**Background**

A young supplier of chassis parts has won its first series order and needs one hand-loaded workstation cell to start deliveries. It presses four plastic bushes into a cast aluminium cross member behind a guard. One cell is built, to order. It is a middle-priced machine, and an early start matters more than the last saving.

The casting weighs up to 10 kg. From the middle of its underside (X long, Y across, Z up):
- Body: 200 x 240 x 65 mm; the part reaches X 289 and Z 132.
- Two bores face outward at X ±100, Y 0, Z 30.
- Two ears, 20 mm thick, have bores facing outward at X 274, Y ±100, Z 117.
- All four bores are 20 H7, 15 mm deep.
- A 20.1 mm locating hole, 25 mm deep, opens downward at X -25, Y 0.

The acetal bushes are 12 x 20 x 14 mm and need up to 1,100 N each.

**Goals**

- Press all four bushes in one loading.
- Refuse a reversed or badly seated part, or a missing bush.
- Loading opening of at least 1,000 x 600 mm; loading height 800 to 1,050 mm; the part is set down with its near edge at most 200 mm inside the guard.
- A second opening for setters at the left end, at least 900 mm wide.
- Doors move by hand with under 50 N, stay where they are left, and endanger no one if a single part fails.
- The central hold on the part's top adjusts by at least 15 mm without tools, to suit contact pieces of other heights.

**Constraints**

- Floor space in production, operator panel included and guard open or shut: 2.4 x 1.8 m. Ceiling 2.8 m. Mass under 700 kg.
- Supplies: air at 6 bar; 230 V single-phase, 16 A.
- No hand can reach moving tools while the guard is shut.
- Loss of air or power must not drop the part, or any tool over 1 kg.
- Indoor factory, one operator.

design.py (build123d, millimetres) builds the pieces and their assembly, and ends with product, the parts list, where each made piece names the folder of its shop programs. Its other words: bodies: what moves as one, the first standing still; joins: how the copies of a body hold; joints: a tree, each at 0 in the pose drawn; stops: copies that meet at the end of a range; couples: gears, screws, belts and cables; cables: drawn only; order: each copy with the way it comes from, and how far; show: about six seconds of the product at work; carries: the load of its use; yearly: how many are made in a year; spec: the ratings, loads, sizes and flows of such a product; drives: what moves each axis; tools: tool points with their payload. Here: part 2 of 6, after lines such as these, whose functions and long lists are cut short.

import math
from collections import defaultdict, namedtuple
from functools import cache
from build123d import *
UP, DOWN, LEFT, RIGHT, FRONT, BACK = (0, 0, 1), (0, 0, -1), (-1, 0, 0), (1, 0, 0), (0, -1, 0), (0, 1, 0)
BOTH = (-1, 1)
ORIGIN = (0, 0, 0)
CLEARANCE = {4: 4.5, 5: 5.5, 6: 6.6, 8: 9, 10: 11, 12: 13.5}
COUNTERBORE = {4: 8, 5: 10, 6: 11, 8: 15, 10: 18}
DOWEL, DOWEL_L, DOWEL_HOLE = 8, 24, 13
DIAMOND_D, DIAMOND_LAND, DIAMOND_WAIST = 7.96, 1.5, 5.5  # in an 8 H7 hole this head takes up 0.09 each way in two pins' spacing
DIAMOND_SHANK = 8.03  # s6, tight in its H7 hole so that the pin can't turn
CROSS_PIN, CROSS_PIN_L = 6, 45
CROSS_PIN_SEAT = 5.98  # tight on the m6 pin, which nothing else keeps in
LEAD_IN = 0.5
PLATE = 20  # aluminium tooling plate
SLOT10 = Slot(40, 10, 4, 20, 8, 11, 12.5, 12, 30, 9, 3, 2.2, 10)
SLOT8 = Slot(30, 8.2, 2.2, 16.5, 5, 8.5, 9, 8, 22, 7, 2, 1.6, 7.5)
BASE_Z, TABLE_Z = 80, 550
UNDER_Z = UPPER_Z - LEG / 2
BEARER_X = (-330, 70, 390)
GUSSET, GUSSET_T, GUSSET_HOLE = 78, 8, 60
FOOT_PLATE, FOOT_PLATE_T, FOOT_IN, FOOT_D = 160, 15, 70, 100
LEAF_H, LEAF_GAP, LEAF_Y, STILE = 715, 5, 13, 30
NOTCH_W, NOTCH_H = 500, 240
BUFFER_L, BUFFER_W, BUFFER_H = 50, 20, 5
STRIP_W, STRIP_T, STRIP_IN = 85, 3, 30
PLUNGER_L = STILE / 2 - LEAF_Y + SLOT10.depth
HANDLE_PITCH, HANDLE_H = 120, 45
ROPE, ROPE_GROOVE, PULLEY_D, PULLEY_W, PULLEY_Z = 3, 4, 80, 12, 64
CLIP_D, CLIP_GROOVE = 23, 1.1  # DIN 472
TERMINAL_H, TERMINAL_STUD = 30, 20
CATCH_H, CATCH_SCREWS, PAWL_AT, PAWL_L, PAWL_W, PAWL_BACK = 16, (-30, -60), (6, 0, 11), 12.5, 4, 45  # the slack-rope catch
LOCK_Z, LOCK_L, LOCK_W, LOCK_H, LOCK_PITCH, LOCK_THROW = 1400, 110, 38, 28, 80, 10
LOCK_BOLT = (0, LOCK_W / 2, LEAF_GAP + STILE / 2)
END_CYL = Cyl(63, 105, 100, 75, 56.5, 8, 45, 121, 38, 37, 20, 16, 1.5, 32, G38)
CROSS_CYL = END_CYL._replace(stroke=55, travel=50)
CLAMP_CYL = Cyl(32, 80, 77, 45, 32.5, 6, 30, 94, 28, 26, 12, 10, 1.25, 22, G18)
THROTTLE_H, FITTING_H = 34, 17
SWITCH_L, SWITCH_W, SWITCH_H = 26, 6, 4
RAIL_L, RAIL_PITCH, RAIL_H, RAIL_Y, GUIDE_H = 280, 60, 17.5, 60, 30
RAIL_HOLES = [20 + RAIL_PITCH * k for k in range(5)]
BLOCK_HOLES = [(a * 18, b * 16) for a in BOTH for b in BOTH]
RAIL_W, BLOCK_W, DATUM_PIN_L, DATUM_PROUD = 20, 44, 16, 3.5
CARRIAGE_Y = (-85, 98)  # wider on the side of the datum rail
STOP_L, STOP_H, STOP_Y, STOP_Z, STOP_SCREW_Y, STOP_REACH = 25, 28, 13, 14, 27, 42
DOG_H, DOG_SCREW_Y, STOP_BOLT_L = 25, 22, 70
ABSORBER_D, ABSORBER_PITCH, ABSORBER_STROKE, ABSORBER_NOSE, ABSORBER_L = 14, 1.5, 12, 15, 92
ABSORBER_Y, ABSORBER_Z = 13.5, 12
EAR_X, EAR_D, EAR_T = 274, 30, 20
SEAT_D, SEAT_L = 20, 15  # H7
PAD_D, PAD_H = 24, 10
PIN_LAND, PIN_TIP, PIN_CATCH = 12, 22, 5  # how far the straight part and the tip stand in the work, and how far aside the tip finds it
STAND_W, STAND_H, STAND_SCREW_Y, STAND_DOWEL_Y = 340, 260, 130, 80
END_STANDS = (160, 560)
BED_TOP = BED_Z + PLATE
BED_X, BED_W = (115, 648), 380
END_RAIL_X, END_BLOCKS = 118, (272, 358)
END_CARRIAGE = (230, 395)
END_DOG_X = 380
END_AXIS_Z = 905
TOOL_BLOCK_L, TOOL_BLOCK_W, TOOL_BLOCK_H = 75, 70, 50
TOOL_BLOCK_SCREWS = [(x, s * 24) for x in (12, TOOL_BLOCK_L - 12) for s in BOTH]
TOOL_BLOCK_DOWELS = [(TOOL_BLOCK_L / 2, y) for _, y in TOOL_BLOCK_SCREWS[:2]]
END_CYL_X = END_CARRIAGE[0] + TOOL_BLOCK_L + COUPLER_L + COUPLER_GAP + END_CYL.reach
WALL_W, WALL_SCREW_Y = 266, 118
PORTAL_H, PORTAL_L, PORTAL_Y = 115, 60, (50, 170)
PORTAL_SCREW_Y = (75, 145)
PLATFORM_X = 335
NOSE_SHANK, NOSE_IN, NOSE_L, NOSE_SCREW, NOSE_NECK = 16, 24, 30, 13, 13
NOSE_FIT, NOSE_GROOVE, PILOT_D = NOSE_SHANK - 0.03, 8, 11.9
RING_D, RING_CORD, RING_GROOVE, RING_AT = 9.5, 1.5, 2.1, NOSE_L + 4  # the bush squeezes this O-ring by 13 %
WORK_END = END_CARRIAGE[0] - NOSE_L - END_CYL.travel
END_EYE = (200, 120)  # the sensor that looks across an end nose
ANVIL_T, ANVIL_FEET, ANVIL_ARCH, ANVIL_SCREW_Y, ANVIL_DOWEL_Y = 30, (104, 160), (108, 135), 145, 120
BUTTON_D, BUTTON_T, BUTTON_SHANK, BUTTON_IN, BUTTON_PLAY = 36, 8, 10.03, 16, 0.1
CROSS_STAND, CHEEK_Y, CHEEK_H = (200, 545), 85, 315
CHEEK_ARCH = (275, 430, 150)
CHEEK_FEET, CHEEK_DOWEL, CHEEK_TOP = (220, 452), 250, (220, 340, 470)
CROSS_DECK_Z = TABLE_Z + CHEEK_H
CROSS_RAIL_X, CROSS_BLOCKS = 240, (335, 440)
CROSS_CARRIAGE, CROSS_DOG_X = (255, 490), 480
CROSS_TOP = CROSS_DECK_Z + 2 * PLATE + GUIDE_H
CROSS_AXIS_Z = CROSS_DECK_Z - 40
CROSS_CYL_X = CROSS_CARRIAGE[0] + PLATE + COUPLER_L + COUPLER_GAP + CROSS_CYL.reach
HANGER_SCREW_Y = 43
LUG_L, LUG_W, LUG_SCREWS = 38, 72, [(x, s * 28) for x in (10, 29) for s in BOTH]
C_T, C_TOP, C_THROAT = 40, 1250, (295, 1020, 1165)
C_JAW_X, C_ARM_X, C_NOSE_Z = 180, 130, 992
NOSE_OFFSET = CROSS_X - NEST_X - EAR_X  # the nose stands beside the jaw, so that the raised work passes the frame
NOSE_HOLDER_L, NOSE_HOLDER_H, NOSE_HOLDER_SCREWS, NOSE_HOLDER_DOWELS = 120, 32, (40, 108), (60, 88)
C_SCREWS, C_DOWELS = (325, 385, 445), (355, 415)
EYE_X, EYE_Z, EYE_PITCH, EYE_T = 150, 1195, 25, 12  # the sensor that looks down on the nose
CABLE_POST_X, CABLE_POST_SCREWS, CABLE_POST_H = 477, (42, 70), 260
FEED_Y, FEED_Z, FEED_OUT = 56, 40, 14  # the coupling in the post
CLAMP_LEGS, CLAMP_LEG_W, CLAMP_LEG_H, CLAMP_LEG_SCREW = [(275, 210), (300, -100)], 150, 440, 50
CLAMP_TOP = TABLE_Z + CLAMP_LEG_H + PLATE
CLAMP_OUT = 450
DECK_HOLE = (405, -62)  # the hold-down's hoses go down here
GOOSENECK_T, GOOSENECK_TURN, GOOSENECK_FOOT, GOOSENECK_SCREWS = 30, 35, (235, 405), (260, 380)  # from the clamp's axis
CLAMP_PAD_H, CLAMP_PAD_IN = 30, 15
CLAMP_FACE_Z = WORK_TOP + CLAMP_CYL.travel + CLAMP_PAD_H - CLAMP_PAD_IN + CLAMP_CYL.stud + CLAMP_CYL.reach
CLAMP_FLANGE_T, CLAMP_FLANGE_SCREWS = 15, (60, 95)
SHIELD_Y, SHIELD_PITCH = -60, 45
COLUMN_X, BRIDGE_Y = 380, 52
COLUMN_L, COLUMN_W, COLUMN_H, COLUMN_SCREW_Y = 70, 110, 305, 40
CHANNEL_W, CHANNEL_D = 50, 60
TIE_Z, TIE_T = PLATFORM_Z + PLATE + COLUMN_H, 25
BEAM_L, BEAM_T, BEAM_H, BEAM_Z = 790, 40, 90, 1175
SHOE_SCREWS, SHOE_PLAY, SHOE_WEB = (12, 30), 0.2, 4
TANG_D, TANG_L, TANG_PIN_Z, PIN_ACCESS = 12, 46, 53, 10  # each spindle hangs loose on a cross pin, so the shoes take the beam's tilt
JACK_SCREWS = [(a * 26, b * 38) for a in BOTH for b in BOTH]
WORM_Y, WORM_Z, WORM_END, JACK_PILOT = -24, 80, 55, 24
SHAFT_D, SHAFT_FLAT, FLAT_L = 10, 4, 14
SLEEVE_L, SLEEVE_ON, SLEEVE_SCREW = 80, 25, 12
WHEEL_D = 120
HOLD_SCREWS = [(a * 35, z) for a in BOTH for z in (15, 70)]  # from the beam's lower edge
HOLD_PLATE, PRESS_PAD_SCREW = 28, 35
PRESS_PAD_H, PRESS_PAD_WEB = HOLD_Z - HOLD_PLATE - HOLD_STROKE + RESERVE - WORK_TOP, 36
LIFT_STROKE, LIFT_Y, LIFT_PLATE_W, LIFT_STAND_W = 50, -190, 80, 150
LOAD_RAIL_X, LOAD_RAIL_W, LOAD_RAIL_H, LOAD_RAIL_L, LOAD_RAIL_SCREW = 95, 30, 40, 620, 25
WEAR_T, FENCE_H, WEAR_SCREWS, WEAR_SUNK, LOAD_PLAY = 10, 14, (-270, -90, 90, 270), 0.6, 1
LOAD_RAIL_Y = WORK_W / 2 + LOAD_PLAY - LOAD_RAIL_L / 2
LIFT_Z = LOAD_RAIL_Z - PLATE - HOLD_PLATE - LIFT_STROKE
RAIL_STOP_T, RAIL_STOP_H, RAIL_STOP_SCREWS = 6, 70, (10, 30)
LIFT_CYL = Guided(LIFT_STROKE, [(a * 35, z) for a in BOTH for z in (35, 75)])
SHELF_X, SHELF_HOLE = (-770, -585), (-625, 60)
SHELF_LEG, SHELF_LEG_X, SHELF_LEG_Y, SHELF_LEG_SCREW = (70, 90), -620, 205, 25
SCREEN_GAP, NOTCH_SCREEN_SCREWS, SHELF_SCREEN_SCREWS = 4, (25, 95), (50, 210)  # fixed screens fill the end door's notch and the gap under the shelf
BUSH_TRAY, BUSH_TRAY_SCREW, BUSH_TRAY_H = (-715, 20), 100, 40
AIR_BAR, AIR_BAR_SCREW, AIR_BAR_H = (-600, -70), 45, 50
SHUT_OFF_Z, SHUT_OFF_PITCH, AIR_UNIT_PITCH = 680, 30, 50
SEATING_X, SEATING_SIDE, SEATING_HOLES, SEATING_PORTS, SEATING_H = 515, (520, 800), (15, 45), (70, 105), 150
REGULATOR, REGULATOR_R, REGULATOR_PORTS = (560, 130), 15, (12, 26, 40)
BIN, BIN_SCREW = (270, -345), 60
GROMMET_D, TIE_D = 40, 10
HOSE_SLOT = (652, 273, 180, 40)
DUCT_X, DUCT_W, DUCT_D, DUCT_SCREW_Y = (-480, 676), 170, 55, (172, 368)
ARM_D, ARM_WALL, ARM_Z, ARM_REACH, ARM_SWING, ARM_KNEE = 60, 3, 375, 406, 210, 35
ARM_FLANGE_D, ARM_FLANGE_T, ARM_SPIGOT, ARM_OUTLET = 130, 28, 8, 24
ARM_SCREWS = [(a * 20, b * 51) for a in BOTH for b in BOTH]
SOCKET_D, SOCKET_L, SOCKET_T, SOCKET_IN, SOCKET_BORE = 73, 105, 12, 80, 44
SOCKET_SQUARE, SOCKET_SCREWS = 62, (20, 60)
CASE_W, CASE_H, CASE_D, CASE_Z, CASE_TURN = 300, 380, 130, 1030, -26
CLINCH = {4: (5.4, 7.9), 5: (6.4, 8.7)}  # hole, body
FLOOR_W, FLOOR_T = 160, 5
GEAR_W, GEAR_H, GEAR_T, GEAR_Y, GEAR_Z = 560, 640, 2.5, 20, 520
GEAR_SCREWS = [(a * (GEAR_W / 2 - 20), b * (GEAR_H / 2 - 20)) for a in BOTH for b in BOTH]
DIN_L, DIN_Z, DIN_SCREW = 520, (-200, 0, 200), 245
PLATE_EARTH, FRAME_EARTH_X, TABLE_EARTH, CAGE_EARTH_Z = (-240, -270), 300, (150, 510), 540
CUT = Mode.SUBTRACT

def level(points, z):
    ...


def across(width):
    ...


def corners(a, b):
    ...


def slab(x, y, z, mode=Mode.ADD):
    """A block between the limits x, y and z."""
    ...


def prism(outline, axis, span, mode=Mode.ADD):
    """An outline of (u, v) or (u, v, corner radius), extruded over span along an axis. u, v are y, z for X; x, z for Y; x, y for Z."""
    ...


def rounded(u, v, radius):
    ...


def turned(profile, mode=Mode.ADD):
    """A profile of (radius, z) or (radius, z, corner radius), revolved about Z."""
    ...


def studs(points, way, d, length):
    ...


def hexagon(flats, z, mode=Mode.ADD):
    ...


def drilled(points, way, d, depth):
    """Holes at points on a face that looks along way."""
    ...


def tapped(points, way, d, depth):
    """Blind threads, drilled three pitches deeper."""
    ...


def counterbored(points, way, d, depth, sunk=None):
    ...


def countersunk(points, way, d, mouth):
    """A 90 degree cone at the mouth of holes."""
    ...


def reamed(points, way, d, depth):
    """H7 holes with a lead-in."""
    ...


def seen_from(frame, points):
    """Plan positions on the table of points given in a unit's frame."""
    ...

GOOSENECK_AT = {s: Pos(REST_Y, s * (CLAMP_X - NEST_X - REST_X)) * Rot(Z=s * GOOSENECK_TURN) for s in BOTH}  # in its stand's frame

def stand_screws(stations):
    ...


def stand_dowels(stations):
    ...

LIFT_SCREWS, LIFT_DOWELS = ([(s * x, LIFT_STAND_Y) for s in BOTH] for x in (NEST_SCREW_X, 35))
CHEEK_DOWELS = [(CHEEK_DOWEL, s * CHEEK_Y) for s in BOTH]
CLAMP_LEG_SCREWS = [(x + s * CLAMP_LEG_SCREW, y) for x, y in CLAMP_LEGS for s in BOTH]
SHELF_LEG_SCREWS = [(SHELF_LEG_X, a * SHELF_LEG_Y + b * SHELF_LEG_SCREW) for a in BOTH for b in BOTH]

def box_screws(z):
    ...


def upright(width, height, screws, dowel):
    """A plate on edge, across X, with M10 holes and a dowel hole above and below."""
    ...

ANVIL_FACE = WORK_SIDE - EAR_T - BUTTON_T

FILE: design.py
def make_anvil():
    """Bridges the right slide and stands between the work's ears: it clocks the work and takes the cross slides' force."""
    (inner, outer), (arch, shoulder), axis = ANVIL_FEET, ANVIL_ARCH, C_NOSE_Z - BED_TOP
    half = [(inner, arch, 10), (inner, 0), (outer, 0), (outer, shoulder, 10), (ANVIL_FACE, shoulder, 8.5), (ANVIL_FACE, axis + 16, 3)]
    with BuildPart() as part:
        prism(half + [(-y, *rest) for y, *rest in half[::-1]], "x", across(ANVIL_T))
        tapped([(0, s * ANVIL_SCREW_Y, 0) for s in BOTH], DOWN, 10, 24)
        reamed([(0, s * ANVIL_DOWEL_Y, 0) for s in BOTH], DOWN, DOWEL, DOWEL_HOLE)
        for s, way in zip(BOTH, (FRONT, BACK)):
            reamed([(0, s * ANVIL_FACE, axis)], way, round(BUTTON_SHANK), BUTTON_IN + 2)
    return part.part


def make_anvil_button():
    """Its cone leads an ear in from 5 aside."""
    shank, face = BUTTON_SHANK / 2, BUTTON_T - BUTTON_PLAY
    with BuildPart() as part:
        turned([(0, -BUTTON_IN), (4.5, -BUTTON_IN), (shank, 1.5 - BUTTON_IN), (shank, 0, 0.5), (BUTTON_D / 2, 0), (BUTTON_D / 2, face - PIN_CATCH), (SEAT_D / 2, face), (0, face)])
    return part.part


# ======================================================================== Loading lift
LOAD_RAIL_SCREWS = corners(LOAD_RAIL_X, LOAD_RAIL_SCREW)
RAIL_STOP_HOLES = [(s * LOAD_RAIL_X, z) for z in RAIL_STOP_SCREWS for s in BOTH]
WEAR_EDGE, FENCE_X = LOAD_RAIL_W / 2, WORK_END + LOAD_PLAY - LOAD_RAIL_X
WEAR_SECTION = [(-WEAR_EDGE, 0), (WEAR_EDGE, 0), (WEAR_EDGE, WEAR_T + FENCE_H), (WEAR_EDGE - 2, WEAR_T + FENCE_H), (FENCE_X, WEAR_T + 4), (FENCE_X, WEAR_T), (-WEAR_EDGE, WEAR_T)]


def make_lift_stand():
    height = LIFT_Z - TABLE_Z
    with BuildPart() as part:
        slab(across(LIFT_STAND_W), across(PLATE), (0, height))
        tapped([(x, 0, 0) for x, _ in LIFT_SCREWS], DOWN, 10, 24)
        reamed([(x, 0, 0) for x, _ in LIFT_DOWELS], DOWN, DOWEL, DOWEL_HOLE)
        drilled([(x, -PLATE / 2, height - z) for x, z in LIFT_CYL.screws], FRONT, 8, PLATE)
    return part.part


def make_lift_plate():
    with BuildPart() as part:
        prism(rounded(across(2 * LOAD_RAIL_X + LOAD_RAIL_W), across(LIFT_PLATE_W), 5), "z", (0, PLATE))
        drilled(level(LOAD_RAIL_SCREWS + [(s * PRESS_PAD_SCREW, 0) for s in BOTH], PLATE), UP, CLEARANCE[8], PLATE)
    return part.part


def make_loading_rail():
    with BuildPart() as part:
        slab(across(LOAD_RAIL_W), across(LOAD_RAIL_L), (0, LOAD_RAIL_H))
        tapped([(0, LIFT_Y - LOAD_RAIL_Y + s * LOAD_RAIL_SCREW, 0) for s in BOTH], DOWN, 8, 18)
        tapped([(0, y, LOAD_RAIL_H) for y in WEAR_SCREWS], UP, 4, 13)
        for s, way in zip(BOTH, (FRONT, BACK)):
            tapped([(0, s * LOAD_RAIL_L / 2, z) for z in RAIL_STOP_SCREWS], way, 6, 14)
    return part.part


def make_wear_strip():
    """The work slides on its floor; the fence leads it in from 8 aside."""
    with BuildPart() as part:
        prism(WEAR_SECTION, "y", across(LOAD_RAIL_L))
        drilled([(0, y, WEAR_T) for y in WEAR_SCREWS], UP, CLEARANCE[4], WEAR_T)
        countersunk([(0, y, WEAR_T) for y in WEAR_SCREWS], UP, CLEARANCE[4], 8.96 + 2 * WEAR_SUNK)  # ISO 10642 M4
    return part.part


def make_rail_stop():
    """Ties the rails' ends, and stops the work over the pin or at the door."""
    with BuildPart() as part:
        prism(rounded(across(2 * LOAD_RAIL_X + LOAD_RAIL_W), (0, RAIL_STOP_H), 3), "z", (0, RAIL_STOP_T))
        drilled(level(RAIL_STOP_HOLES, RAIL_STOP_T), UP, CLEARANCE[6], RAIL_STOP_T)
    return part.part


# ======================================================================== Pieces of all four slides
def rail_screws(start):
    return [(start + x, s * RAIL_Y) for x in RAIL_HOLES for s in BOTH]


def block_screws(stations):
    return [(x + u, s * RAIL_Y + v) for x in stations for s in BOTH for u, v in BLOCK_HOLES]


def datum_pins(start):
    """One rail is pushed against these; the other is set from it by the carriage."""
    return [(start + RAIL_HOLES[k], RAIL_Y + (RAIL_W + DOWEL) / 2) for k in (0, -1)]


def block_dowels(stations):
    """They lie against the reference sides of the datum rail's blocks."""
    return [(x, RAIL_Y + (BLOCK_W + DOWEL) / 2) for x in stations]


def stop_station(dog, cyl):
    return dog - PLATE / 2 - cyl.travel - STOP_REACH


def stop_screws(dog, cyl):
    return [(stop_station(dog, cyl), s * STOP_SCREW_Y) for s in BOTH]


def dog_screws(dog):
    return [(dog, s * DOG_SCREW_Y) for s in BOTH]


def cylinder_seat(cyl, z):
    """ISO 15552 front face in a wall from x = -PLATE to 0: the pilot for the boss, and four sunk screws."""
    reamed([(-PLATE, 0, z)], LEFT, cyl.boss, PLATE)
    counterbored([(-PLATE, y, z + h) for y, h in corners(cyl.square / 2, cyl.square / 2)], LEFT, cyl.screw, PLATE)


def make_stop_block():
    with BuildPart() as part:
        slab(across(STOP_L), across(72), (0, STOP_H))
        counterbored([(0, s * STOP_SCREW_Y, STOP_H) for s in BOTH], UP, 8, STOP_H)
        drilled([(STOP_L / 2, -STOP_Y, STOP_Z)], RIGHT, 10, STOP_L)  # M10 stop bolt
        drilled([(STOP_L / 2, ABSORBER_Y, ABSORBER_Z)], RIGHT, ABSORBER_D, STOP_L)  # M14 x 1.5 shock absorber
    return part.part


def make_dog():
    with BuildPart() as part:
        slab(across(PLATE), across(66), (-DOG_H, 0))
        counterbored(level(dog_screws(0), -DOG_H), DOWN, 8, DOG_H)
        drilled([(PLATE / 2, 0, STOP_Z - GUIDE_H)], RIGHT, 10, PLATE)  # M10 stop bolt
    return part.part


def make_nose():
    """An O-ring keeps the bush on the 12 mm pilot. The shank has 0.03 of play, and a groove for its set screw."""
    shank, pilot, (low, high) = NOSE_FIT / 2, PILOT_D / 2, (z - NOSE_SCREW for z in across(NOSE_GROOVE))
    near, far = (RING_AT + z for z in across(RING_GROOVE))
    with BuildPart() as part:
        turned([(0, -NOSE_IN), (shank - 1, -NOSE_IN), (shank, 1 - NOSE_IN), (shank, low), (NOSE_NECK / 2, low), (NOSE_NECK / 2, high), (shank, high), (shank, 0, 0.5),
                (14, 0), (14, 12), (11, 20), (11, NOSE_L), (pilot, NOSE_L, 0.5), (pilot, near), (RING_D / 2, near), (RING_D / 2, far), (pilot, far),
                (pilot, NOSE_L + 10), (5, NOSE_L + 12), (0, NOSE_L + 12)])
    return part.part


# ======================================================================== End units
PORTAL_X = BED_X[1] - PORTAL_L / 2
PORTAL_SCREWS = [(PORTAL_X, s * y) for y in PORTAL_SCREW_Y for s in BOTH]
WALL_SCREWS = [(END_CYL_X - PLATE / 2, s * WALL_SCREW_Y) for s in BOTH]
COLUMN_SCREWS = [(COLUMN_X, BRIDGE_Y + s * COLUMN_SCREW_Y) for s in BOTH]
SEATING_SCREWS = [(SEATING_X + s * 15, BRIDGE_Y) for s in BOTH]
ANVIL_SCREWS, ANVIL_DOWELS = ([(EAR_X, s * y) for s in BOTH] for y in (ANVIL_SCREW_Y, ANVIL_DOWEL_Y))
EYE_POST_SCREWS = [(END_EYE[0], END_EYE[1] + y) for y in (0, EYE_PITCH)]


def make_bed():
    (near, far), half, notch = BED_X, BED_W / 2, END_CYL_X + 3
    with BuildPart() as part:
        prism([(near, -half, 5), (far, -half, 5), (far, -22, 3), (notch, -22, 10), (notch, 22, 10), (far, 22, 3), (far, half, 5), (near, half, 5)], "z", (0, PLATE))  # hoses drop through the notch
        counterbored(level(stand_screws(END_STANDS), PLATE), UP, 10, PLATE)
        reamed(level(stand_dowels(END_STANDS) + ANVIL_DOWELS, PLATE), UP, DOWEL, PLATE)
        reamed(level(datum_pins(END_RAIL_X), PLATE), UP, DOWEL, DOWEL_HOLE)
        drilled(level(rail_screws(END_RAIL_X), PLATE), UP, 5, PLATE)
        drilled(level(stop_screws(END_DOG_X, END_CYL), PLATE), UP, 8, PLATE)
        drilled(level(WALL_SCREWS + PORTAL_SCREWS + ANVIL_SCREWS, PLATE), UP, CLEARANCE[10], PLATE)
        drilled(level(EYE_POST_SCREWS, PLATE), UP, CLEARANCE[8], PLATE)
    return part.part


def make_end_carriage():
    with BuildPart() as part:
        prism(rounded(END_CARRIAGE, CARRIAGE_Y, 5), "z", (0, PLATE))
        counterbored(level(block_screws(END_BLOCKS), PLATE), UP, 5, PLATE, sunk=9)
        drilled([(END_CARRIAGE[0] + x, y, PLATE) for x, y in TOOL_BLOCK_SCREWS] + level(dog_screws(END_DOG_X), PLATE), UP, 8, PLATE)
        reamed([(END_CARRIAGE[0] + x, y, PLATE) for x, y in TOOL_BLOCK_DOWELS], UP, DOWEL, DOWEL_HOLE)
        reamed(level(block_dowels(END_BLOCKS), 0), DOWN, DOWEL, DOWEL_HOLE)
    return part.part


def make_tool_block():
    axis = TOOL_BLOCK_H / 2
    with BuildPart() as part:
        prism(rounded((0, TOOL_BLOCK_L), across(TOOL_BLOCK_W), 3), "z", (0, TOOL_BLOCK_H))
        counterbored(level(TOOL_BLOCK_SCREWS, TOOL_BLOCK_H), UP, 8, TOOL_BLOCK_H, sunk=16)
        reamed(level(TOOL_BLOCK_DOWELS, 0), DOWN, DOWEL, DOWEL_HOLE)
        reamed([(0, 0, axis)], LEFT, NOSE_SHANK, NOSE_IN + 4)
        drilled([(NOSE_SCREW, 0, TOOL_BLOCK_H)], UP, 6, axis)
        drilled([(TOOL_BLOCK_L, 0, axis)], RIGHT, 14.5, 33)
        drilled([(TOOL_BLOCK_L, 0, axis)], RIGHT, 16, 28)  # M16 x 1.5 for the coupler
    return part.part


def make_cylinder_wall():
    with BuildPart() as part:
        slab((-PLATE, 0), across(WALL_W), (0, PORTAL_H))
        cylinder_seat(END_CYL, END_AXIS_Z - BED_TOP)
        for z, way in ((0, DOWN), (PORTAL_H, UP)):
            tapped([(-PLATE / 2, s * WALL_SCREW_Y, z) for s in BOTH], way, 10, 24)
    return part.part


def make_portal_block():
    middle = sum(PORTAL_Y) / 2
    with BuildPart() as part:
        slab(across(PORTAL_L), across(PORTAL_Y[1] - PORTAL_Y[0]), (0, PORTAL_H))
        for z, way in ((0, DOWN), (PORTAL_H, UP)):
            tapped([(0, y - middle, z) for y in PORTAL_SCREW_Y], way, 10, 24)
        tapped([(PORTAL_L / 2, 0, z) for z in NOTCH_SCREEN_SCREWS], RIGHT, 8, 14)
    return part.part


def make_sensor_post():
    """Holds a bush sensor level with the end nose."""
    height, holes = END_AXIS_Z - EYE_T / 2 - BED_TOP, [(0, 0), (0, EYE_PITCH)]
    with BuildPart() as part:
        slab(across(PLATE), (-10, EYE_PITCH + 10), (0, height))
        tapped(level(holes, 0), DOWN, 8, 18)
        tapped(level(holes, height), UP, 4, 10)
    return part.part


def make_platform():
    """Turned over, it serves the other end."""
    with BuildPart() as part:
        prism(rounded((PLATFORM_X, BED_X[1]), across(2 * PORTAL_Y[1]), 3), "z", across(PLATE))
        drilled(level(WALL_SCREWS + PORTAL_SCREWS + COLUMN_SCREWS, PLATE / 2), UP, CLEARANCE[10], PLATE)
        drilled(level(SEATING_SCREWS, PLATE / 2), UP, CLEARANCE[6], PLATE)
        drilled(level([REGULATOR], PLATE / 2), UP, 10, PLATE)
    return part.part


# ======================================================================== Cross units
HANGER_SCREWS = [(CROSS_CYL_X - PLATE / 2, s * HANGER_SCREW_Y) for s in BOTH]
DECK_SCREWS = [(x, s * CHEEK_Y) for x in CHEEK_TOP for s in BOTH]


def make_cheek():
    (near, far), (a, b, high) = CROSS_STAND, CHEEK_ARCH
    with BuildPart() as part:
        prism([(near, 0), (a, 0), (a, high, 12), (b, high, 12), (b, 0), (b + 45, 0), (b + 45, high, 12), (far, high), (far, CHEEK_H), (near, CHEEK_H)], "y", across(PLATE))
        tapped([(x, 0, 0) for x in CHEEK_FEET], DOWN, 10, 24)
        tapped([(x, 0, CHEEK_H) for x in CHEEK_TOP], UP, 8, 22)
        for z, way in ((0, DOWN), (CHEEK_H, UP)):
            reamed([(CHEEK_DOWEL, 0, z)], way, DOWEL, DOWEL_HOLE)
        drilled([(SEATING_SIDE[0], PLATE / 2, SEATING_SIDE[1] - TABLE_Z + z) for z in SEATING_HOLES], BACK, 6, PLATE)
    return part.part


def make_cross_deck():
    (near, far), half, notch, gap = CROSS_STAND, CHEEK_Y + PLATE / 2, CROSS_CARRIAGE[0] + LUG_L + 8, LUG_W / 2 + 3
    with BuildPart() as part:
        prism([(near, -half, 3), (far, -half, 3), (far, half, 3), (near, half, 3), (near, gap, 3), (notch, gap, 10), (notch, -gap, 10), (near, -gap, 3)], "z", (0, PLATE))
        counterbored(level(DECK_SCREWS + HANGER_SCREWS, PLATE), UP, 8, PLATE)
        reamed(level(CHEEK_DOWELS, PLATE), UP, DOWEL, PLATE)
        reamed(level(datum_pins(CROSS_RAIL_X), PLATE), UP, DOWEL, DOWEL_HOLE)
        drilled(level(rail_screws(CROSS_RAIL_X), PLATE), UP, 5, PLATE)
        drilled(level(stop_screws(CROSS_DOG_X, CROSS_CYL), PLATE), UP, 8, PLATE)
    return part.part


def make_cylinder_hanger():
    drop = CROSS_DECK_Z - CROSS_AXIS_Z
    with BuildPart() as part:
        prism([(-55, drop), (-55, 0, 5), (-42, -42, 5), (42, -42, 5), (55, 0, 5), (55, drop)], "x", (-PLATE, 0))
        cylinder_seat(CROSS_CYL, 0)
        tapped([(-PLATE / 2, s * HANGER_SCREW_Y, drop) for s in BOTH], UP, 8, 22)
    return part.part


def make_cross_carriage():
    with BuildPart() as part:
        prism(rounded(CROSS_CARRIAGE, CARRIAGE_Y, 5), "z", (0, PLATE))
        counterbored(level(block_screws(CROSS_BLOCKS), PLATE), UP, 5, PLATE, sunk=9)
        counterbored([(CROSS_CARRIAGE[0] + x, y, PLATE) for x, y in LUG_SCREWS], UP, 8, PLATE)
        drilled(level(dog_screws(CROSS_DOG_X), PLATE), UP, 8, PLATE)
        counterbored([(x, 0, 0) for x in C_SCREWS], DOWN, 10, PLATE)
        reamed([(x, 0, PLATE) for x in C_DOWELS], UP, DOWEL, PLATE)
        reamed(level(block_dowels(CROSS_BLOCKS), 0), DOWN, DOWEL, DOWEL_HOLE)
        counterbored([(CABLE_POST_X, y, 0) for y in CABLE_POST_SCREWS], DOWN, 8, PLATE)
    return part.part


def make_drive_lug():
    axis = CROSS_AXIS_Z - CROSS_TOP + PLATE
    with BuildPart() as part:
        prism([(0, 0), (0, axis - 22), (PLATE, axis - 22), (PLATE, axis + 24, 10), (LUG_L, -32), (LUG_L, 0)], "y", across(LUG_W))
        drilled([(0, 0, axis)], LEFT, 16, PLATE)  # M16 x 1.5 for the coupler
        tapped(level(LUG_SCREWS, 0), UP, 8, 22)
    return part.part


def make_c_frame():
    """The jaw carries the nose holder, the arm the sensor that sees the bush on the nose."""
    (foot, back), (throat, low, high) = CROSS_CARRIAGE, C_THROAT
    low, high, top, nose = (z - CROSS_TOP for z in (low, high, C_TOP, C_NOSE_Z))
    with BuildPart() as part:
        prism([(foot, 0), (back, 0), (back, top - 45), (back - 70, top), (C_ARM_X, top), (C_ARM_X, high), (throat, high, 10), (throat, low, 10), (C_JAW_X, low), (C_JAW_X, nose - 23),
               (foot - 30, nose - 23, 10)], "y", across(C_T))
        tapped([(x, 0, 0) for x in C_SCREWS], DOWN, 10, 24)
        reamed([(x, 0, 0) for x in C_DOWELS], DOWN, DOWEL, DOWEL_HOLE)
        drilled([(C_JAW_X + x, -C_T / 2, nose) for x in NOSE_HOLDER_SCREWS], FRONT, CLEARANCE[8], C_T)
        reamed([(C_JAW_X + x, -C_T / 2, nose) for x in NOSE_HOLDER_DOWELS], FRONT, DOWEL, C_T)
        for s, way in zip(BOTH, (FRONT, BACK)):
            tapped([(EYE_X, s * C_T / 2, EYE_Z - CROSS_TOP + z) for z in (0, EYE_PITCH)], way, 4, 10)
    return part.part


NOSE_OUT = NOSE_OFFSET - C_T / 2  # from the frame's side


def make_nose_holder():
    """Its origin is the mouth of the nose's bore; the frame lies toward -Y. Turned over, it serves the other side."""
    half = NOSE_HOLDER_H / 2
    with BuildPart() as part:
        prism(rounded((0, NOSE_HOLDER_L), across(NOSE_HOLDER_H), 1), "y", (-NOSE_OUT, half))
        reamed([ORIGIN], LEFT, NOSE_SHANK, NOSE_IN + 4)
        drilled([(NOSE_SCREW, half, 0)], BACK, 6, half)
        tapped([(x, -NOSE_OUT, 0) for x in NOSE_HOLDER_SCREWS], FRONT, 8, 22)
        reamed([(x, -NOSE_OUT, 0) for x in NOSE_HOLDER_DOWELS], FRONT, DOWEL, DOWEL_HOLE)
    return part.part


def make_sensor_spacer():
    """Brings the sensor's beam over the nose's axis."""
    t = NOSE_OUT - EYE_T / 2
    with BuildPart() as part:
        slab(across(PLATE), (-10, EYE_PITCH + 10), (0, t))
        drilled([(0, y, t) for y in (0, EYE_PITCH)], UP, CLEARANCE[4], t)
    return part.part


def make_cable_post():
    """Holds the moving end of the sensor lead's loop."""
    near, far = C_T / 2 + 6, CHEEK_Y
    with BuildPart() as part:
        prism([(near, 0), (far + 20, 0), (far + 20, 125), (far, 125, 10), (far, CABLE_POST_H), (near, CABLE_POST_H)], "x", across(PLATE))
        tapped([(0, y, 0) for y in CABLE_POST_SCREWS], DOWN, 8, 22)
        drilled([(PLATE / 2, FEED_Y, FEED_Z)], RIGHT, 12, PLATE)  # M12 x 1
    return part.part


# ======================================================================== Clamps
def make_clamp_leg():
    with BuildPart() as part:
        upright(CLAMP_LEG_W, CLAMP_LEG_H, CLAMP_LEG_SCREW, 0)
    return part.part


def make_clamp_deck():
    """Turned over, it serves the other side."""
    (x, y), half, edge = CLAMP_LEGS[0], CLAMP_LEG_W / 2, CLAMP_LEGS[1][1] - PLATE / 2
    with BuildPart() as part:
        prism([(x - half, y + PLATE / 2, 3), (x - half, y - 60, 3), (CLAMP_LEGS[1][0] - half, edge, 3), (CLAMP_OUT, edge, 3), (CLAMP_OUT, 70, 3), (x + half, y + PLATE / 2, 3)], "z", across(PLATE))
        drilled(level(CLAMP_LEG_SCREWS + seen_from(GOOSENECK_AT[1], [(x, 0) for x in GOOSENECK_SCREWS]), PLATE / 2), UP, CLEARANCE[10], PLATE)
        reamed(level(CLAMP_LEGS, PLATE / 2), UP, DOWEL, PLATE)
        drilled(level([DECK_HOLE], PLATE / 2), UP, GROMMET_D, PLATE)
        tapped([(CLAMP_OUT, SHIELD_Y + y, 0) for y in across(SHIELD_PITCH)], RIGHT, 6, 12)
    return part.part


def make_gooseneck():
    """x = 0 is the clamp's axis."""
    (near, far), under, top, tip = GOOSENECK_FOOT, CLAMP_FACE_Z - CLAMP_TOP, 140, CLAMP_FLANGE_SCREWS[0] - 15
    with BuildPart() as part:
        prism([(near, 0), (far, 0), (far, 80), (near, top), (tip, under + 35), (tip, under), (near, under, 12)], "y", across(GOOSENECK_T))
        tapped([(x, 0, 0) for x in GOOSENECK_SCREWS], DOWN, 10, 24)
        tapped([(x, 0, under) for x in CLAMP_FLANGE_SCREWS], DOWN, 8, 18)
    return part.part


def make_clamp_flange():
    with BuildPart() as part:
        prism(rounded((-24, CLAMP_FLANGE_SCREWS[1] + 15), across(56), 4), "z", (-CLAMP_FLANGE_T, 0))
        reamed([ORIGIN], UP, CLAMP_CYL.boss, CLAMP_FLANGE_T)  # ISO 15552 bore 32
        drilled(level(corners(CLAMP_CYL.square / 2, CLAMP_CYL.square / 2), 0), UP, CLEARANCE[6], CLAMP_FLANGE_T)
        drilled([(x, 0, 0) for x in CLAMP_FLANGE_SCREWS], UP, CLEARANCE[8], CLAMP_FLANGE_T)
    return part.part


def make_clamp_pad():
    with BuildPart() as part:
        turned([(0, 0), (PAD_D / 2 - 2, 0), (PAD_D / 2, 2), (PAD_D / 2, CLAMP_PAD_H), (0, CLAMP_PAD_H)])
        drilled([(0, 0, CLAMP_PAD_H)], UP, 8.8, CLAMP_PAD_IN + 6)
        drilled([(0, 0, CLAMP_PAD_H)], UP, 10, CLAMP_PAD_IN + 3)  # M10 x 1.25
    return part.part


def make_lead_shield():
    """Keeps loading hands and parts off the leads and hoses behind it."""
    with BuildPart() as part:
        prism([(-38, -12, 3), (38, -12, 3), (38, 52, 3), (0, 90, 8), (-38, 52, 3)], "z", (0, STRIP_T))
        drilled([(x, 0, STRIP_T) for x in across(SHIELD_PITCH)], UP, CLEARANCE[6], STRIP_T)
    return part.part


# ======================================================================== Bridge
def make_column():
    """Its channel opens toward -X."""
    with BuildPart() as part:
        slab(across(COLUMN_L), across(COLUMN_W), (0, COLUMN_H))
        slab((-COLUMN_L / 2, CHANNEL_D - COLUMN_L / 2), across(CHANNEL_W), (0, COLUMN_H), CUT)
        for z, way in ((0, DOWN), (COLUMN_H, UP)):
            tapped([(0, s * COLUMN_SCREW_Y, z) for s in BOTH], way, 10, 24)
        for s, way in zip(BOTH, (FRONT, BACK)):
            drilled([(0, s * COLUMN_W / 2, BEAM_Z + TANG_PIN_Z - TIE_Z + COLUMN_H)], way, PIN_ACCESS, (COLUMN_W - CHANNEL_W) / 2)
    return part.part


def make_tie_plate():
    with BuildPart() as part:
        prism(rounded(across(2 * COLUMN_X + COLUMN_L), across(COLUMN_W), 3), "z", (0, TIE_T))
        counterbored(level(corners(COLUMN_X, COLUMN_SCREW_Y), TIE_T), UP, 10, TIE_T, sunk=15)
        reamed([(s * COLUMN_X, 0, TIE_T) for s in BOTH], UP, JACK_PILOT, TIE_T)
        drilled([(s * COLUMN_X + x, y, TIE_T) for s in BOTH for x, y in JACK_SCREWS], UP, 6, TIE_T)
    return part.part


def make_beam():
    with BuildPart() as part:
        slab(across(BEAM_L), across(BEAM_T), (0, BEAM_H))
        drilled([(s * COLUMN_X, 0, BEAM_H) for s in BOTH], UP, TANG_D + 1, TANG_L + 2)
        for y, way, d in zip(across(BEAM_T), (FRONT, BACK), (CROSS_PIN, CROSS_PIN_SEAT)):
            reamed([(s * COLUMN_X, y, TANG_PIN_Z) for s in BOTH], way, d, BEAM_T / 2)
        tapped([(x, -BEAM_T / 2, z) for x, z in HOLD_SCREWS], FRONT, 8, 20)
        for s, way in zip(BOTH, (LEFT, RIGHT)):
            tapped([(s * BEAM_L / 2, 0, z) for z in SHOE_SCREWS], way, 5, 12)
    return part.part


def make_beam_shoe():
    """Caps the beam's end, at x = 0, and slides in the column."""
    back = COLUMN_X - COLUMN_L / 2 + CHANNEL_D - BEAM_L / 2 - 0.5
    with BuildPart() as part:
        slab((-25, back), across(CHANNEL_W - SHOE_PLAY), (0, BEAM_H - 5))
        slab((-25, 0), across(BEAM_T + 0.3), (0, BEAM_H), CUT)
        counterbored([(back, 0, z) for z in SHOE_SCREWS], RIGHT, 5, back, sunk=back - SHOE_WEB)
        drilled([(COLUMN_X - BEAM_L / 2, -CHANNEL_W / 2, TANG_PIN_Z)], FRONT, PIN_ACCESS, CHANNEL_W)
    return part.part


def make_press_pad():
    with BuildPart() as part:
        prism(rounded(across(120), across(56), 8), "z", (-PRESS_PAD_H, 0))
        for d, depth in ((CLEARANCE[8], PRESS_PAD_H), (COUNTERBORE[10], PRESS_PAD_H - PRESS_PAD_WEB)):
            drilled([(s * PRESS_PAD_SCREW, 0, -PRESS_PAD_H) for s in BOTH], DOWN, d, depth)
    return part.part


def make_handwheel():
    """A flat disc with a coned back; z = 0 is the hub's face."""
    r = WHEEL_D / 2
    with BuildPart() as part:
        turned([(0, 0), (15, 0), (16, 1), (16, 34), (r - 14, 44), (r - 3, 44), (r, 47), (r, 57), (r - 3, 60), (0, 60)])
        reamed([ORIGIN], DOWN, SHAFT_D, SLEEVE_ON + 4)
        drilled([(16, 0, SLEEVE_SCREW)], RIGHT, 6, 16)
    return part.part


def make_shaft_sleeve():
    with BuildPart() as part:
        turned([(0, 0), (13, 0), (16, 3), (16, SLEEVE_L - 3), (13, SLEEVE_L), (0, SLEEVE_L)])
        reamed([ORIGIN], DOWN, SHAFT_D, SLEEVE_L)
        countersunk([(0, 0, SLEEVE_L)], UP, SHAFT_D, SHAFT_D + 2 * LEAD_IN)
        drilled([(16, 0, z) for z in (SLEEVE_SCREW, SLEEVE_L - SLEEVE_SCREW)], RIGHT, 6, 16)
    return part.part


LINE_SHAFT_L = 2 * (COLUMN_X - WORM_END - 2)
LINE_SHAFT_FLAT = COLUMN_X - WORM_END + SLEEVE_ON - SLEEVE_L + SLEEVE_SCREW

def make_line_shaft():
    """Bright bar h9, with a flat under each set screw."""
    with BuildPart() as part:
        studs([(-LINE_SHAFT_L / 2, 0, 0)], RIGHT, SHAFT_D, LINE_SHAFT_L)
        for s in BOTH:
            slab([s * LINE_SHAFT_FLAT + x for x in across(FLAT_L)], across(SHAFT_D), (SHAFT_FLAT, SHAFT_D), CUT)
    return part.part


# ======================================================================== Shelf
AIR_BAR_SCREWS = [(AIR_BAR[0], AIR_BAR[1] + s * AIR_BAR_SCREW) for s in BOTH]
BUSH_TRAY_SCREWS = [(BUSH_TRAY[0], BUSH_TRAY[1] + s * BUSH_TRAY_SCREW) for s in BOTH]


def make_shelf():
    with BuildPart() as part:
        prism(rounded(SHELF_X, across(NOTCH_W), 3), "z", (0, PLATE))
        counterbored(level(SHELF_LEG_SCREWS, PLATE), UP, 10, PLATE)
        counterbored(level(AIR_BAR_SCREWS, PLATE), UP, 8, PLATE)
        drilled(level(BUSH_TRAY_SCREWS, PLATE), UP, 8, PLATE)
        drilled(level(box_screws(BED_TOP), PLATE), UP, 5, PLATE)
        drilled(level([SHELF_HOLE], PLATE), UP, GROMMET_D, PLATE)
    return part.part


def make_shelf_leg():
    with BuildPart() as part:
        slab(across(SHELF_LEG[0]), across(SHELF_LEG[1]), (0, STAND_H))
        for z, way in ((0, DOWN), (STAND_H, UP)):
            tapped([(0, s * SHELF_LEG_SCREW, z) for s in BOTH], way, 10, 24)
        tapped([(x, -SHELF_LEG[1] / 2, SHUT_OFF_Z - TABLE_Z) for x in across(SHUT_OFF_PITCH)], FRONT, 5, 12)
        tapped([(SHELF_LEG[0] / 2, 0, z) for z in SHELF_SCREEN_SCREWS], RIGHT, 8, 14)
    return part.part


def make_air_bar():
    with BuildPart() as part:
        slab(across(PLATE), across(135), (-AIR_BAR_H, 0))
        tapped([(0, s * AIR_BAR_SCREW, 0) for s in BOTH], UP, 8, 22)
        drilled([(-PLATE / 2, y, 12 - AIR_BAR_H) for y in across(AIR_UNIT_PITCH)], LEFT, 6, PLATE)
    return part.part


def make_bush_tray():
    """Holds the bushes for the next cycles."""
    with BuildPart() as part:
        prism(rounded(across(66), across(2 * BUSH_TRAY_SCREW + 30), 4), "z", (0, BUSH_TRAY_H))
        counterbored([(0, s * BUSH_TRAY_SCREW, BUSH_TRAY_H) for s in BOTH], UP, 8, BUSH_TRAY_H, sunk=25)
        drilled([(s * 15, 28 * k - 70, BUSH_TRAY_H) for s in BOTH for k in range(6)], UP, 21, 8)
    return part.part


# ======================================================================== Arm and control box
def make_arm_flange():
    """z = 0 lies under the end rail; the spigot has the tube's wall, for a butt weld."""
    r, bore = ARM_FLANGE_D / 2, ARM_D / 2 - ARM_WALL
    with BuildPart() as part:
        turned([(bore, 0), (r, 0), (r, 1.5 - ARM_FLANGE_T), (r - 1.5, -ARM_FLANGE_T), (ARM_D / 2, -ARM_FLANGE_T), (ARM_D / 2, -ARM_FLANGE_T - ARM_SPIGOT), (bore, -ARM_FLANGE_T - ARM_SPIGOT)])
        counterbored(level(ARM_SCREWS, -ARM_FLANGE_T), DOWN, 8, ARM_FLANGE_T, sunk=15)
    return part.part


ArmTube = namedtuple("ArmTube", "length start end")  # between the cuts on the axis, and the mitre of each
ARM_STUB = ArmTube(UNDER_Z - ARM_FLANGE_T - ARM_SPIGOT - ARM_Z, 0, -45)
ARM_BOOM = ArmTube(ARM_REACH - ARM_KNEE, 45, -22.5)
ARM_ELBOW = ArmTube(ARM_KNEE * math.sqrt(2), 22.5, -22.5)
ARM_MAST = ArmTube(CASE_Z - SOCKET_L + SOCKET_IN - ARM_Z - ARM_KNEE, 22.5, 0)


def mitred(tube):
    """Arm tube along Z; +X is the inside of its bends."""
    with BuildSketch(Plane.XY.offset(-ARM_D)) as ring:
        Circle(ARM_D / 2)
        Circle(ARM_D / 2 - ARM_WALL, mode=CUT)
    extrude(ring.sketch, tube.length + 2 * ARM_D)
    half = ARM_D / 2 + 1
    low, high = (half * math.tan(math.radians(angle)) for angle in (tube.start, tube.end))
    prism([(-half, -low), (half, low), (half, tube.length + high), (-half, tube.length - high)], "y", across(2 * half), Mode.INTERSECT)


def make_arm_stub():
    with BuildPart() as part:
        mitred(ARM_STUB)
        drilled([(-ARM_D / 2, 0, ARM_STUB.length)], LEFT, ARM_OUTLET, ARM_D / 4)  # the cables leave here
    return part.part


def make_arm_boom():
    with BuildPart() as part:
        mitred(ARM_BOOM)
    return part.part


def make_arm_elbow():
    with BuildPart() as part:
        mitred(ARM_ELBOW)
    return part.part


def make_arm_mast():
    with BuildPart() as part:
        mitred(ARM_MAST)
    return part.part


SOCKET_HOLES = corners(SOCKET_SQUARE / 2, SOCKET_SQUARE / 2)


def make_arm_socket():
    """z = 0 lies under the control box; two set screws lock it on the mast."""
    seat = ARM_D / 2 + 0.3
    with BuildPart() as part:
        turned([(SOCKET_BORE / 2, 0), (52, 0), (52, -SOCKET_T), (SOCKET_D / 2, -SOCKET_T), (SOCKET_D / 2, 2 - SOCKET_L), (SOCKET_D / 2 - 2, -SOCKET_L), (seat + 1, -SOCKET_L), (seat, 1 - SOCKET_L),
                (seat, SOCKET_IN - SOCKET_L), (SOCKET_BORE / 2, SOCKET_IN - SOCKET_L)])
        drilled(level(SOCKET_HOLES, 0), UP, 6, SOCKET_T)
        drilled([(0, SOCKET_D / 2, z - SOCKET_L) for z in SOCKET_SCREWS], BACK, 6, 12)
    return part.part


def make_case_floor():
    """Stiffens the case's bottom, and leads a push on the panel into the socket."""
    with BuildPart() as part:
        prism(rounded(across(FLOOR_W), across(CASE_D - 12), 3), "z", (0, FLOOR_T))
        drilled([(0, 0, FLOOR_T)], UP, SOCKET_BORE, FLOOR_T)
        drilled(level(SOCKET_HOLES, FLOOR_T), UP, CLEARANCE[6], FLOOR_T)
    return part.part


DIN_SCREWS = [(s * DIN_SCREW, z) for z in DIN_Z for s in BOTH]


def make_gear_plate():
    with BuildPart() as part:
        prism(rounded(across(GEAR_W), across(GEAR_H), 5), "z", (0, GEAR_T))
        drilled(level(GEAR_SCREWS + [PLATE_EARTH], GEAR_T), UP, CLEARANCE[8], GEAR_T)
        drilled(level(DIN_SCREWS, GEAR_T), UP, CLINCH[5][0], GEAR_T)
    return part.part


# ======================================================================== Standard parts
CAP_HEAD = {4: (7, 3), 5: (8.5, 4), 6: (10, 5), 8: (13, 6), 10: (16, 8), 12: (18, 10)}  # ISO 4762: head, key
BUTTON_HEAD = {4: (7.6, 2.5), 5: (9.5, 3), 6: (10.5, 4), 8: (14, 5)}  # ISO 7380: head, key
NUT_FLATS = {8: 13, 10: 16, 12: 18, 16: 24}


def make_screw(kind, d, length):
    r = d / 2
    with BuildPart() as part:
        if kind == "Cap":
            head, key = CAP_HEAD[d]
            top, crown = d, [(r, 0), (head / 2, 0), (head / 2, d)]
        elif kind == "Button":
            head, key = BUTTON_HEAD[d]
            top, crown = 0.55 * d, [(r, 0), (head / 2, 0), (0.45 * head, 0.22 * d), (0.6 * key, 0.55 * d)]
        elif kind == "Countersunk":
            top, key, crown = 0, BUTTON_HEAD[d][1], [(r, -0.62 * d), (1.12 * d, 0)]
        else:
            top, key, crown = 0, r, [(r, 0)]
        turned([(0, -length), (r, -length), *crown, (0, top)])
        hexagon(key, (top - 0.4 * d, top), CUT)
    return part.part


def make_thin_nut(d):
    with BuildPart() as part:
        hexagon(NUT_FLATS[d], (0, d / 2))
        drilled([ORIGIN], DOWN, d, d / 2)
    return part.part


def make_stop_bolt():
    with BuildPart() as part:
        hexagon(NUT_FLATS[10], (0, 6.4))
        studs([ORIGIN], DOWN, 10, STOP_BOLT_L)
    return part.part


def make_ring(bore, outside, t):
    with BuildPart() as part:
        turned([(bore / 2, 0), (outside / 2, 0), (outside / 2, t), (bore / 2, t)])
    return part.part


def make_dowel(d, length):
    r, tip = d / 2, d / 10
    with BuildPart() as part:
        turned([(0, 0), (r - tip, 0), (r, tip), (r, length - tip), (r - tip, length), (0, length)])
    return part.part


def make_diamond_pin():
    """The shank lies below z = 0. The head bears on two lands, across Y, and is relieved along X."""
    r, head, tip, half = DIAMOND_SHANK / 2, DIAMOND_D / 2, DOWEL / 10, DOWEL_L / 2
    with BuildPart() as part:
        turned([(0, -half), (r - tip, -half), (r, tip - half), (r, 0), (head, 0), (head, half - tip), (head - tip, half), (0, half)])
        for s in BOTH:
            land, waist = s * DIAMOND_LAND / 2, s * DIAMOND_WAIST / 2
            prism([(land, -head), (waist, 0), (land, head), (s * DOWEL, head), (s * DOWEL, -head)], "z", (0, half), CUT)
    return part.part


def make_central_screw():
    """Its head sits in one profile's slot, its thread in the other's core."""
    with BuildPart() as part:
        turned([(0, -28), (6, -28), (6, -5), (4.8, -5), (4.8, 0), (9, 0), (9, 3.5), (7.5, 5.5), (0, 5.5)])
        hexagon(6, (1.5, 5.5), CUT)
    return part.part


HAMMER = {8: (SLOT10, 3, 6), 6: (SLOT8, 1.8, 4.5)}  # slot, neck, body


def make_hammer_nut(d):
    """z = 0 bears under the lips; it goes in through the slot and turns a quarter."""
    slot, neck, body = HAMMER[d]
    half, r = slot.gap / 2 - 0.1, slot.wide / 2 - 0.8
    with BuildPart() as part:
        turned([(d / 2, neck), (half - 0.1, neck), (half - 0.1, 0), (r, 0), (r, 2.5 - body), (r - 2.5, -body), (d / 2, -body)])
        slab(across(2 * half), across(slot.wide), (-body, neck), Mode.INTERSECT)
    return part.part


def make_clinch_nut(d):
    shank, body = (size / 2 for size in CLINCH[d])
    with BuildPart() as part:
        turned([(d / 2, -0.9), (shank, -0.9), (shank, 0), (body, 0), (body, 2), (d / 2, 2)])
    return part.part


def make_buffer(d, height):
    with BuildPart() as part:
        turned([(0, 0), (d / 2, 0), (0.42 * d, -height), (0, -height)])
    return part.part


def make_sill_buffer():
    """Lies along the sill rail, over its slot."""
    with BuildPart() as part:
        slab(across(BUFFER_L), across(BUFFER_W), (-BUFFER_H, 0))
    return part.part


def make_o_ring():
    with BuildPart() as part:
        Torus((RING_D + RING_CORD) / 2, RING_CORD / 2)
    return part.part


# ======================================================================== Bought frame fittings
def make_gusset(size, width, hole, rows):
    """Die-cast; its flanges lie on z = 0 and x = 0."""
    with BuildPart() as part:
        prism([(0, 0), (size, 0), (size, GUSSET_T), (GUSSET_T, size), (0, size)], "y", across(width))
        for y in rows:
            slab((GUSSET_T, size), (y - 15, y + 15), (GUSSET_T, size), CUT)
        drilled([(hole, y, 0) for y in rows], DOWN, CLEARANCE[8], GUSSET_T)
        drilled([(0, y, hole) for y in rows], LEFT, CLEARANCE[8], GUSSET_T)
    return part.part


def make_levelling_foot():
    with BuildPart() as part:
        turned([(0, 0), (FOOT_D / 2, 0), (FOOT_D / 2, 6), (FOOT_D / 2 - 8, 13), (14, 20), (8, 20), (8, 110), (0, 110)])
        hexagon(24, (20, 32))
    return part.part


def make_handle():
    half = HANDLE_PITCH / 2
    with BuildPart() as part:
        prism([(-half - 10, 0), (-half - 10, HANDLE_H, 26), (half + 10, HANDLE_H, 26), (half + 10, 0), (half - 9, 0), (half - 9, HANDLE_H - 13, 13), (9 - half, HANDLE_H - 13, 13), (9 - half, 0)], "y", across(22))
        fillet([e for side in (0, -1) for e in part.faces().sort_by(Axis.Y)[side].edges() if e.center().Z > 1], 4)
        counterbored([(x, 0, HANDLE_H) for x in across(HANDLE_PITCH)], UP, 6, HANDLE_H, sunk=HANDLE_H - 8)
    return part.part


def make_case_handle():
    half = HANDLE_PITCH / 2
    with BuildPart() as part:
        with BuildLine(Plane.XZ) as bow:
            FilletPolyline((-half, 0), (-half, HANDLE_H), (half, HANDLE_H), (half, 0), radius=22)
        with BuildSketch():
            with Locations((-half, 0)):
                Circle(8)
        sweep(path=bow.line)
        drilled([(x, 0, 0) for x in across(HANDLE_PITCH)], DOWN, 6, 14)
    return part.part


def make_rope_terminal():
    with BuildPart() as part:
        turned([(0, -TERMINAL_STUD), (4, -TERMINAL_STUD), (4, TERMINAL_H), (ROPE / 2, TERMINAL_H), (ROPE / 2, 10), (0, 10)])
        hexagon(13, (0, 6))
    return part.part


PAWL_SWING = PAWL_BACK - math.degrees(math.acos((STILE / 2 + LEAF_GAP - PAWL_AT[0] - PAWL_W / 2) / PAWL_L))


def make_rope_catch():
    """Hangs the leaf on its rope, at the origin; the post lies toward +X. The rope's pull holds the pawl back against its spring."""
    x, _, z = PAWL_AT
    with BuildPart() as part:
        prism(rounded((CATCH_SCREWS[1] - 10, 12), across(26), 3), "z", (0, CATCH_H))
        slab((CATCH_SCREWS[1] - 10, -20), across(26), (4, CATCH_H), CUT)
        turned([(0, CATCH_H), (4, CATCH_H), (4, TERMINAL_H), (ROPE / 2, TERMINAL_H), (ROPE / 2, CATCH_H + 1), (0, CATCH_H + 1)])
        slab((0, 12), across(PAWL_W + 0.2), (0, CATCH_H), CUT)
        studs([(x, -PAWL_W, z)], BACK, 4, 2 * PAWL_W)
        drilled([(u, 0, 0) for u in CATCH_SCREWS], DOWN, CLEARANCE[6], 4)
    return part.part


def make_catch_pawl():
    """On a slack rope it swings out to 16 degrees under level, and wedges the falling leaf against the post."""
    side = -PAWL_W / 2
    with BuildPart() as part:
        studs([(0, side, 0)], BACK, 9, PAWL_W)
        slab((0, PAWL_L), across(PAWL_W), across(PAWL_W))
        studs([(PAWL_L, side, 0)], BACK, PAWL_W, PAWL_W)  # its teeth are left out
        drilled([(0, side, 0)], FRONT, 4.1, PAWL_W)
    return part.part


def make_spring_plunger():
    """Its acetal pin, drawn pushed in by 1, bears on the slot's floor with 15 N; two give a leaf 15 N of friction as they wear."""
    with BuildPart() as part:
        turned([(0, 0), (2.5, 0), (2.5, 1 - PLUNGER_L), (1.2, 1 - PLUNGER_L), (1.2, -PLUNGER_L), (0, -PLUNGER_L)])
        hexagon(2.5, (-2, 0), CUT)
    return part.part


def make_circlip():
    with BuildPart() as part:
        turned([(9.3, 0), (CLIP_D / 2, 0), (CLIP_D / 2, 1), (9.3, 1)])
        slab((0, CLIP_D), across(5), (0, 1), CUT)
    return part.part


def make_guard_lock():
    with BuildPart() as part:
        prism(rounded(across(LOCK_L), across(LOCK_W), 3), "z", (0, LOCK_H))
        counterbored([(x, 0, LOCK_H) for x in across(LOCK_PITCH)], UP, 8, LOCK_H, sunk=20)
        drilled([LOCK_BOLT], BACK, 8.1, 32)
    return part.part


def make_lock_bolt():
    with BuildPart() as part:
        studs([LOCK_BOLT], FRONT, 8, 32)
    return part.part


def make_lock_strike():
    """The bolt enters 8 deep, with 2 of play all round."""
    with BuildPart() as part:
        prism(rounded(across(LOCK_L), across(26), 3), "z", (0, 11))
        counterbored([(x, 0, 11) for x in across(LOCK_PITCH)], UP, 6, 11, sunk=7)
        drilled([ORIGIN], DOWN, 12, 11)
    return part.part


def make_grommet(d, length):
    """0.4 tight in its hole."""
    r = d / 2
    with BuildPart() as part:
        turned([(r - 2, -length), (r + 0.2, -length), (r + 0.2, 0), (r + 3, 0), (r + 2, 2), (r - 2, 2)])
    return part.part


def make_slot_grommet():
    with BuildPart() as part:
        for grow, z, mode in ((3, (0, 2), Mode.ADD), (0.2, (-PLATE, 0), Mode.ADD), (-2, (-PLATE, 2), CUT)):
            prism(rounded(across(HOSE_SLOT[3] + 2 * grow), across(HOSE_SLOT[2] + 2 * grow), 10 + grow), "z", z, mode)
    return part.part


def make_cable_duct():
    middle, t = sum(DUCT_SCREW_Y) / 2, 1
    a, b = middle - DUCT_W / 2, middle + DUCT_W / 2
    with BuildPart() as part:
        prism([(a - 25, 0), (a + t, 0), (a + t, t - DUCT_D), (b - t, t - DUCT_D), (b - t, 0), (b + 25, 0), (b + 25, -t), (b, -t), (b, -DUCT_D), (a, -DUCT_D), (a, -t), (a - 25, -t)], "x", DUCT_X)
        drilled([(x, y, 0) for x in BEARER_X[::2] for y in DUCT_SCREW_Y], UP, CLEARANCE[8], t)
    return part.part


def make_parts_bin():
    with BuildPart() as part:
        prism(rounded(across(200), across(115), 8), "z", (0, 115))
        prism(rounded(across(194), across(109), 5), "z", (3, 115), CUT)
        drilled([(s * BIN_SCREW, 0, 0) for s in BOTH], DOWN, CLEARANCE[6], 3)
    return part.part


def make_cable_tie():
    with BuildPart() as part:
        turned([(TIE_D / 2, -2), (TIE_D / 2 + 1, -2), (TIE_D / 2 + 1, 2), (TIE_D / 2, 2)])
        slab(across(5), (TIE_D / 2, TIE_D / 2 + 4), across(6))
    return part.part


# ======================================================================== Bought drives and guides
def cylinder_ports(cyl):
    return (cyl.cover / 2, cyl.body + cyl.stroke - cyl.cover / 2)


def cylinder_switches(cyl):
    """Where the piston's magnet stands at each end of the travel, and the groove that is used."""
    return [(cyl.body / 2 + cyl.stroke - cyl.travel, -7), (cyl.body / 2 + cyl.stroke, 7)]


def switch_groove(middle, face):
    """Undercut groove in a face that looks toward minus."""
    half = [(SWITCH_W / 2, 0), (SWITCH_W / 2, 2), (SWITCH_W / 2 + 0.4, 2), (SWITCH_W / 2 - 0.2, 4)]
    return [(middle + u, face + v) for u, v in half] + [(middle - u, face + v) for u, v in half[::-1]]


def make_cylinder(cyl):
    """Covers and profile barrel; the front face lies on x = 0, ports and switch grooves look down."""
    length, half = cyl.body + cyl.stroke, cyl.side / 2
    with BuildPart() as part:
        for span in ((0, cyl.cover), (length - cyl.cover, length)):
            prism(rounded(across(cyl.side), across(cyl.side), 5), "x", span)
        prism(rounded(across(cyl.side - 1), across(cyl.side - 1), cyl.side / 5), "x", (cyl.cover, length - cyl.cover))
        studs([ORIGIN], LEFT, cyl.boss - 0.1, cyl.reach - 12)
        for _, y in cylinder_switches(cyl):
            prism(switch_groove(y, -half), "x", (cyl.cover, length - cyl.cover), CUT)
        drilled([(cyl.cover, 0, 0)], LEFT, cyl.bore, length - 2 * cyl.cover)
        drilled([(8, 0, 0)], LEFT, cyl.rod + 6, length - 16)  # cushion bores
        drilled([(-cyl.reach, 0, 0)], LEFT, cyl.rod + 0.1, cyl.reach + 8)
        drilled([(x, 0, -half) for x in cylinder_ports(cyl)], DOWN, cyl.port.d, 10)
        drilled([(x, 0, -half) for x in cylinder_ports(cyl)], DOWN, 6, half)
        drilled([(0, y, z) for y, z in corners(cyl.square / 2, cyl.square / 2)], LEFT, cyl.screw, 18)
    return part.part


def make_piston_rod(cyl):
    piston = cyl.cover + cyl.stroke
    with BuildPart() as part:
        studs([(piston, 0, 0)], RIGHT, cyl.bore - 0.1, cyl.body - 2 * cyl.cover)
        studs([(piston - 8, 0, 0)], RIGHT, cyl.rod + 4, cyl.body - 2 * cyl.cover + 16)  # cushion sleeves
        studs([(-cyl.reach, 0, 0)], RIGHT, cyl.rod, cyl.reach + piston)
        studs([(-cyl.reach, 0, 0)], LEFT, cyl.thread, cyl.stud)
    return part.part


def make_throttle(port):
    with BuildPart() as part:
        turned([(0, -8), (port.d / 2, -8), (port.d / 2, 0), (port.d / 2 + 1, 0), (port.d / 2 + 1, 22), (port.tube / 2 + 2.5, 24), (port.tube / 2 + 2.5, THROTTLE_H), (0, THROTTLE_H)])
        hexagon(round(port.d + 3), (0, 5))
        drilled([(0, 0, THROTTLE_H)], UP, port.tube, 14)
        drilled([(0, 0, THROTTLE_H)], UP, port.tube - 2, THROTTLE_H + 8)
    return part.part
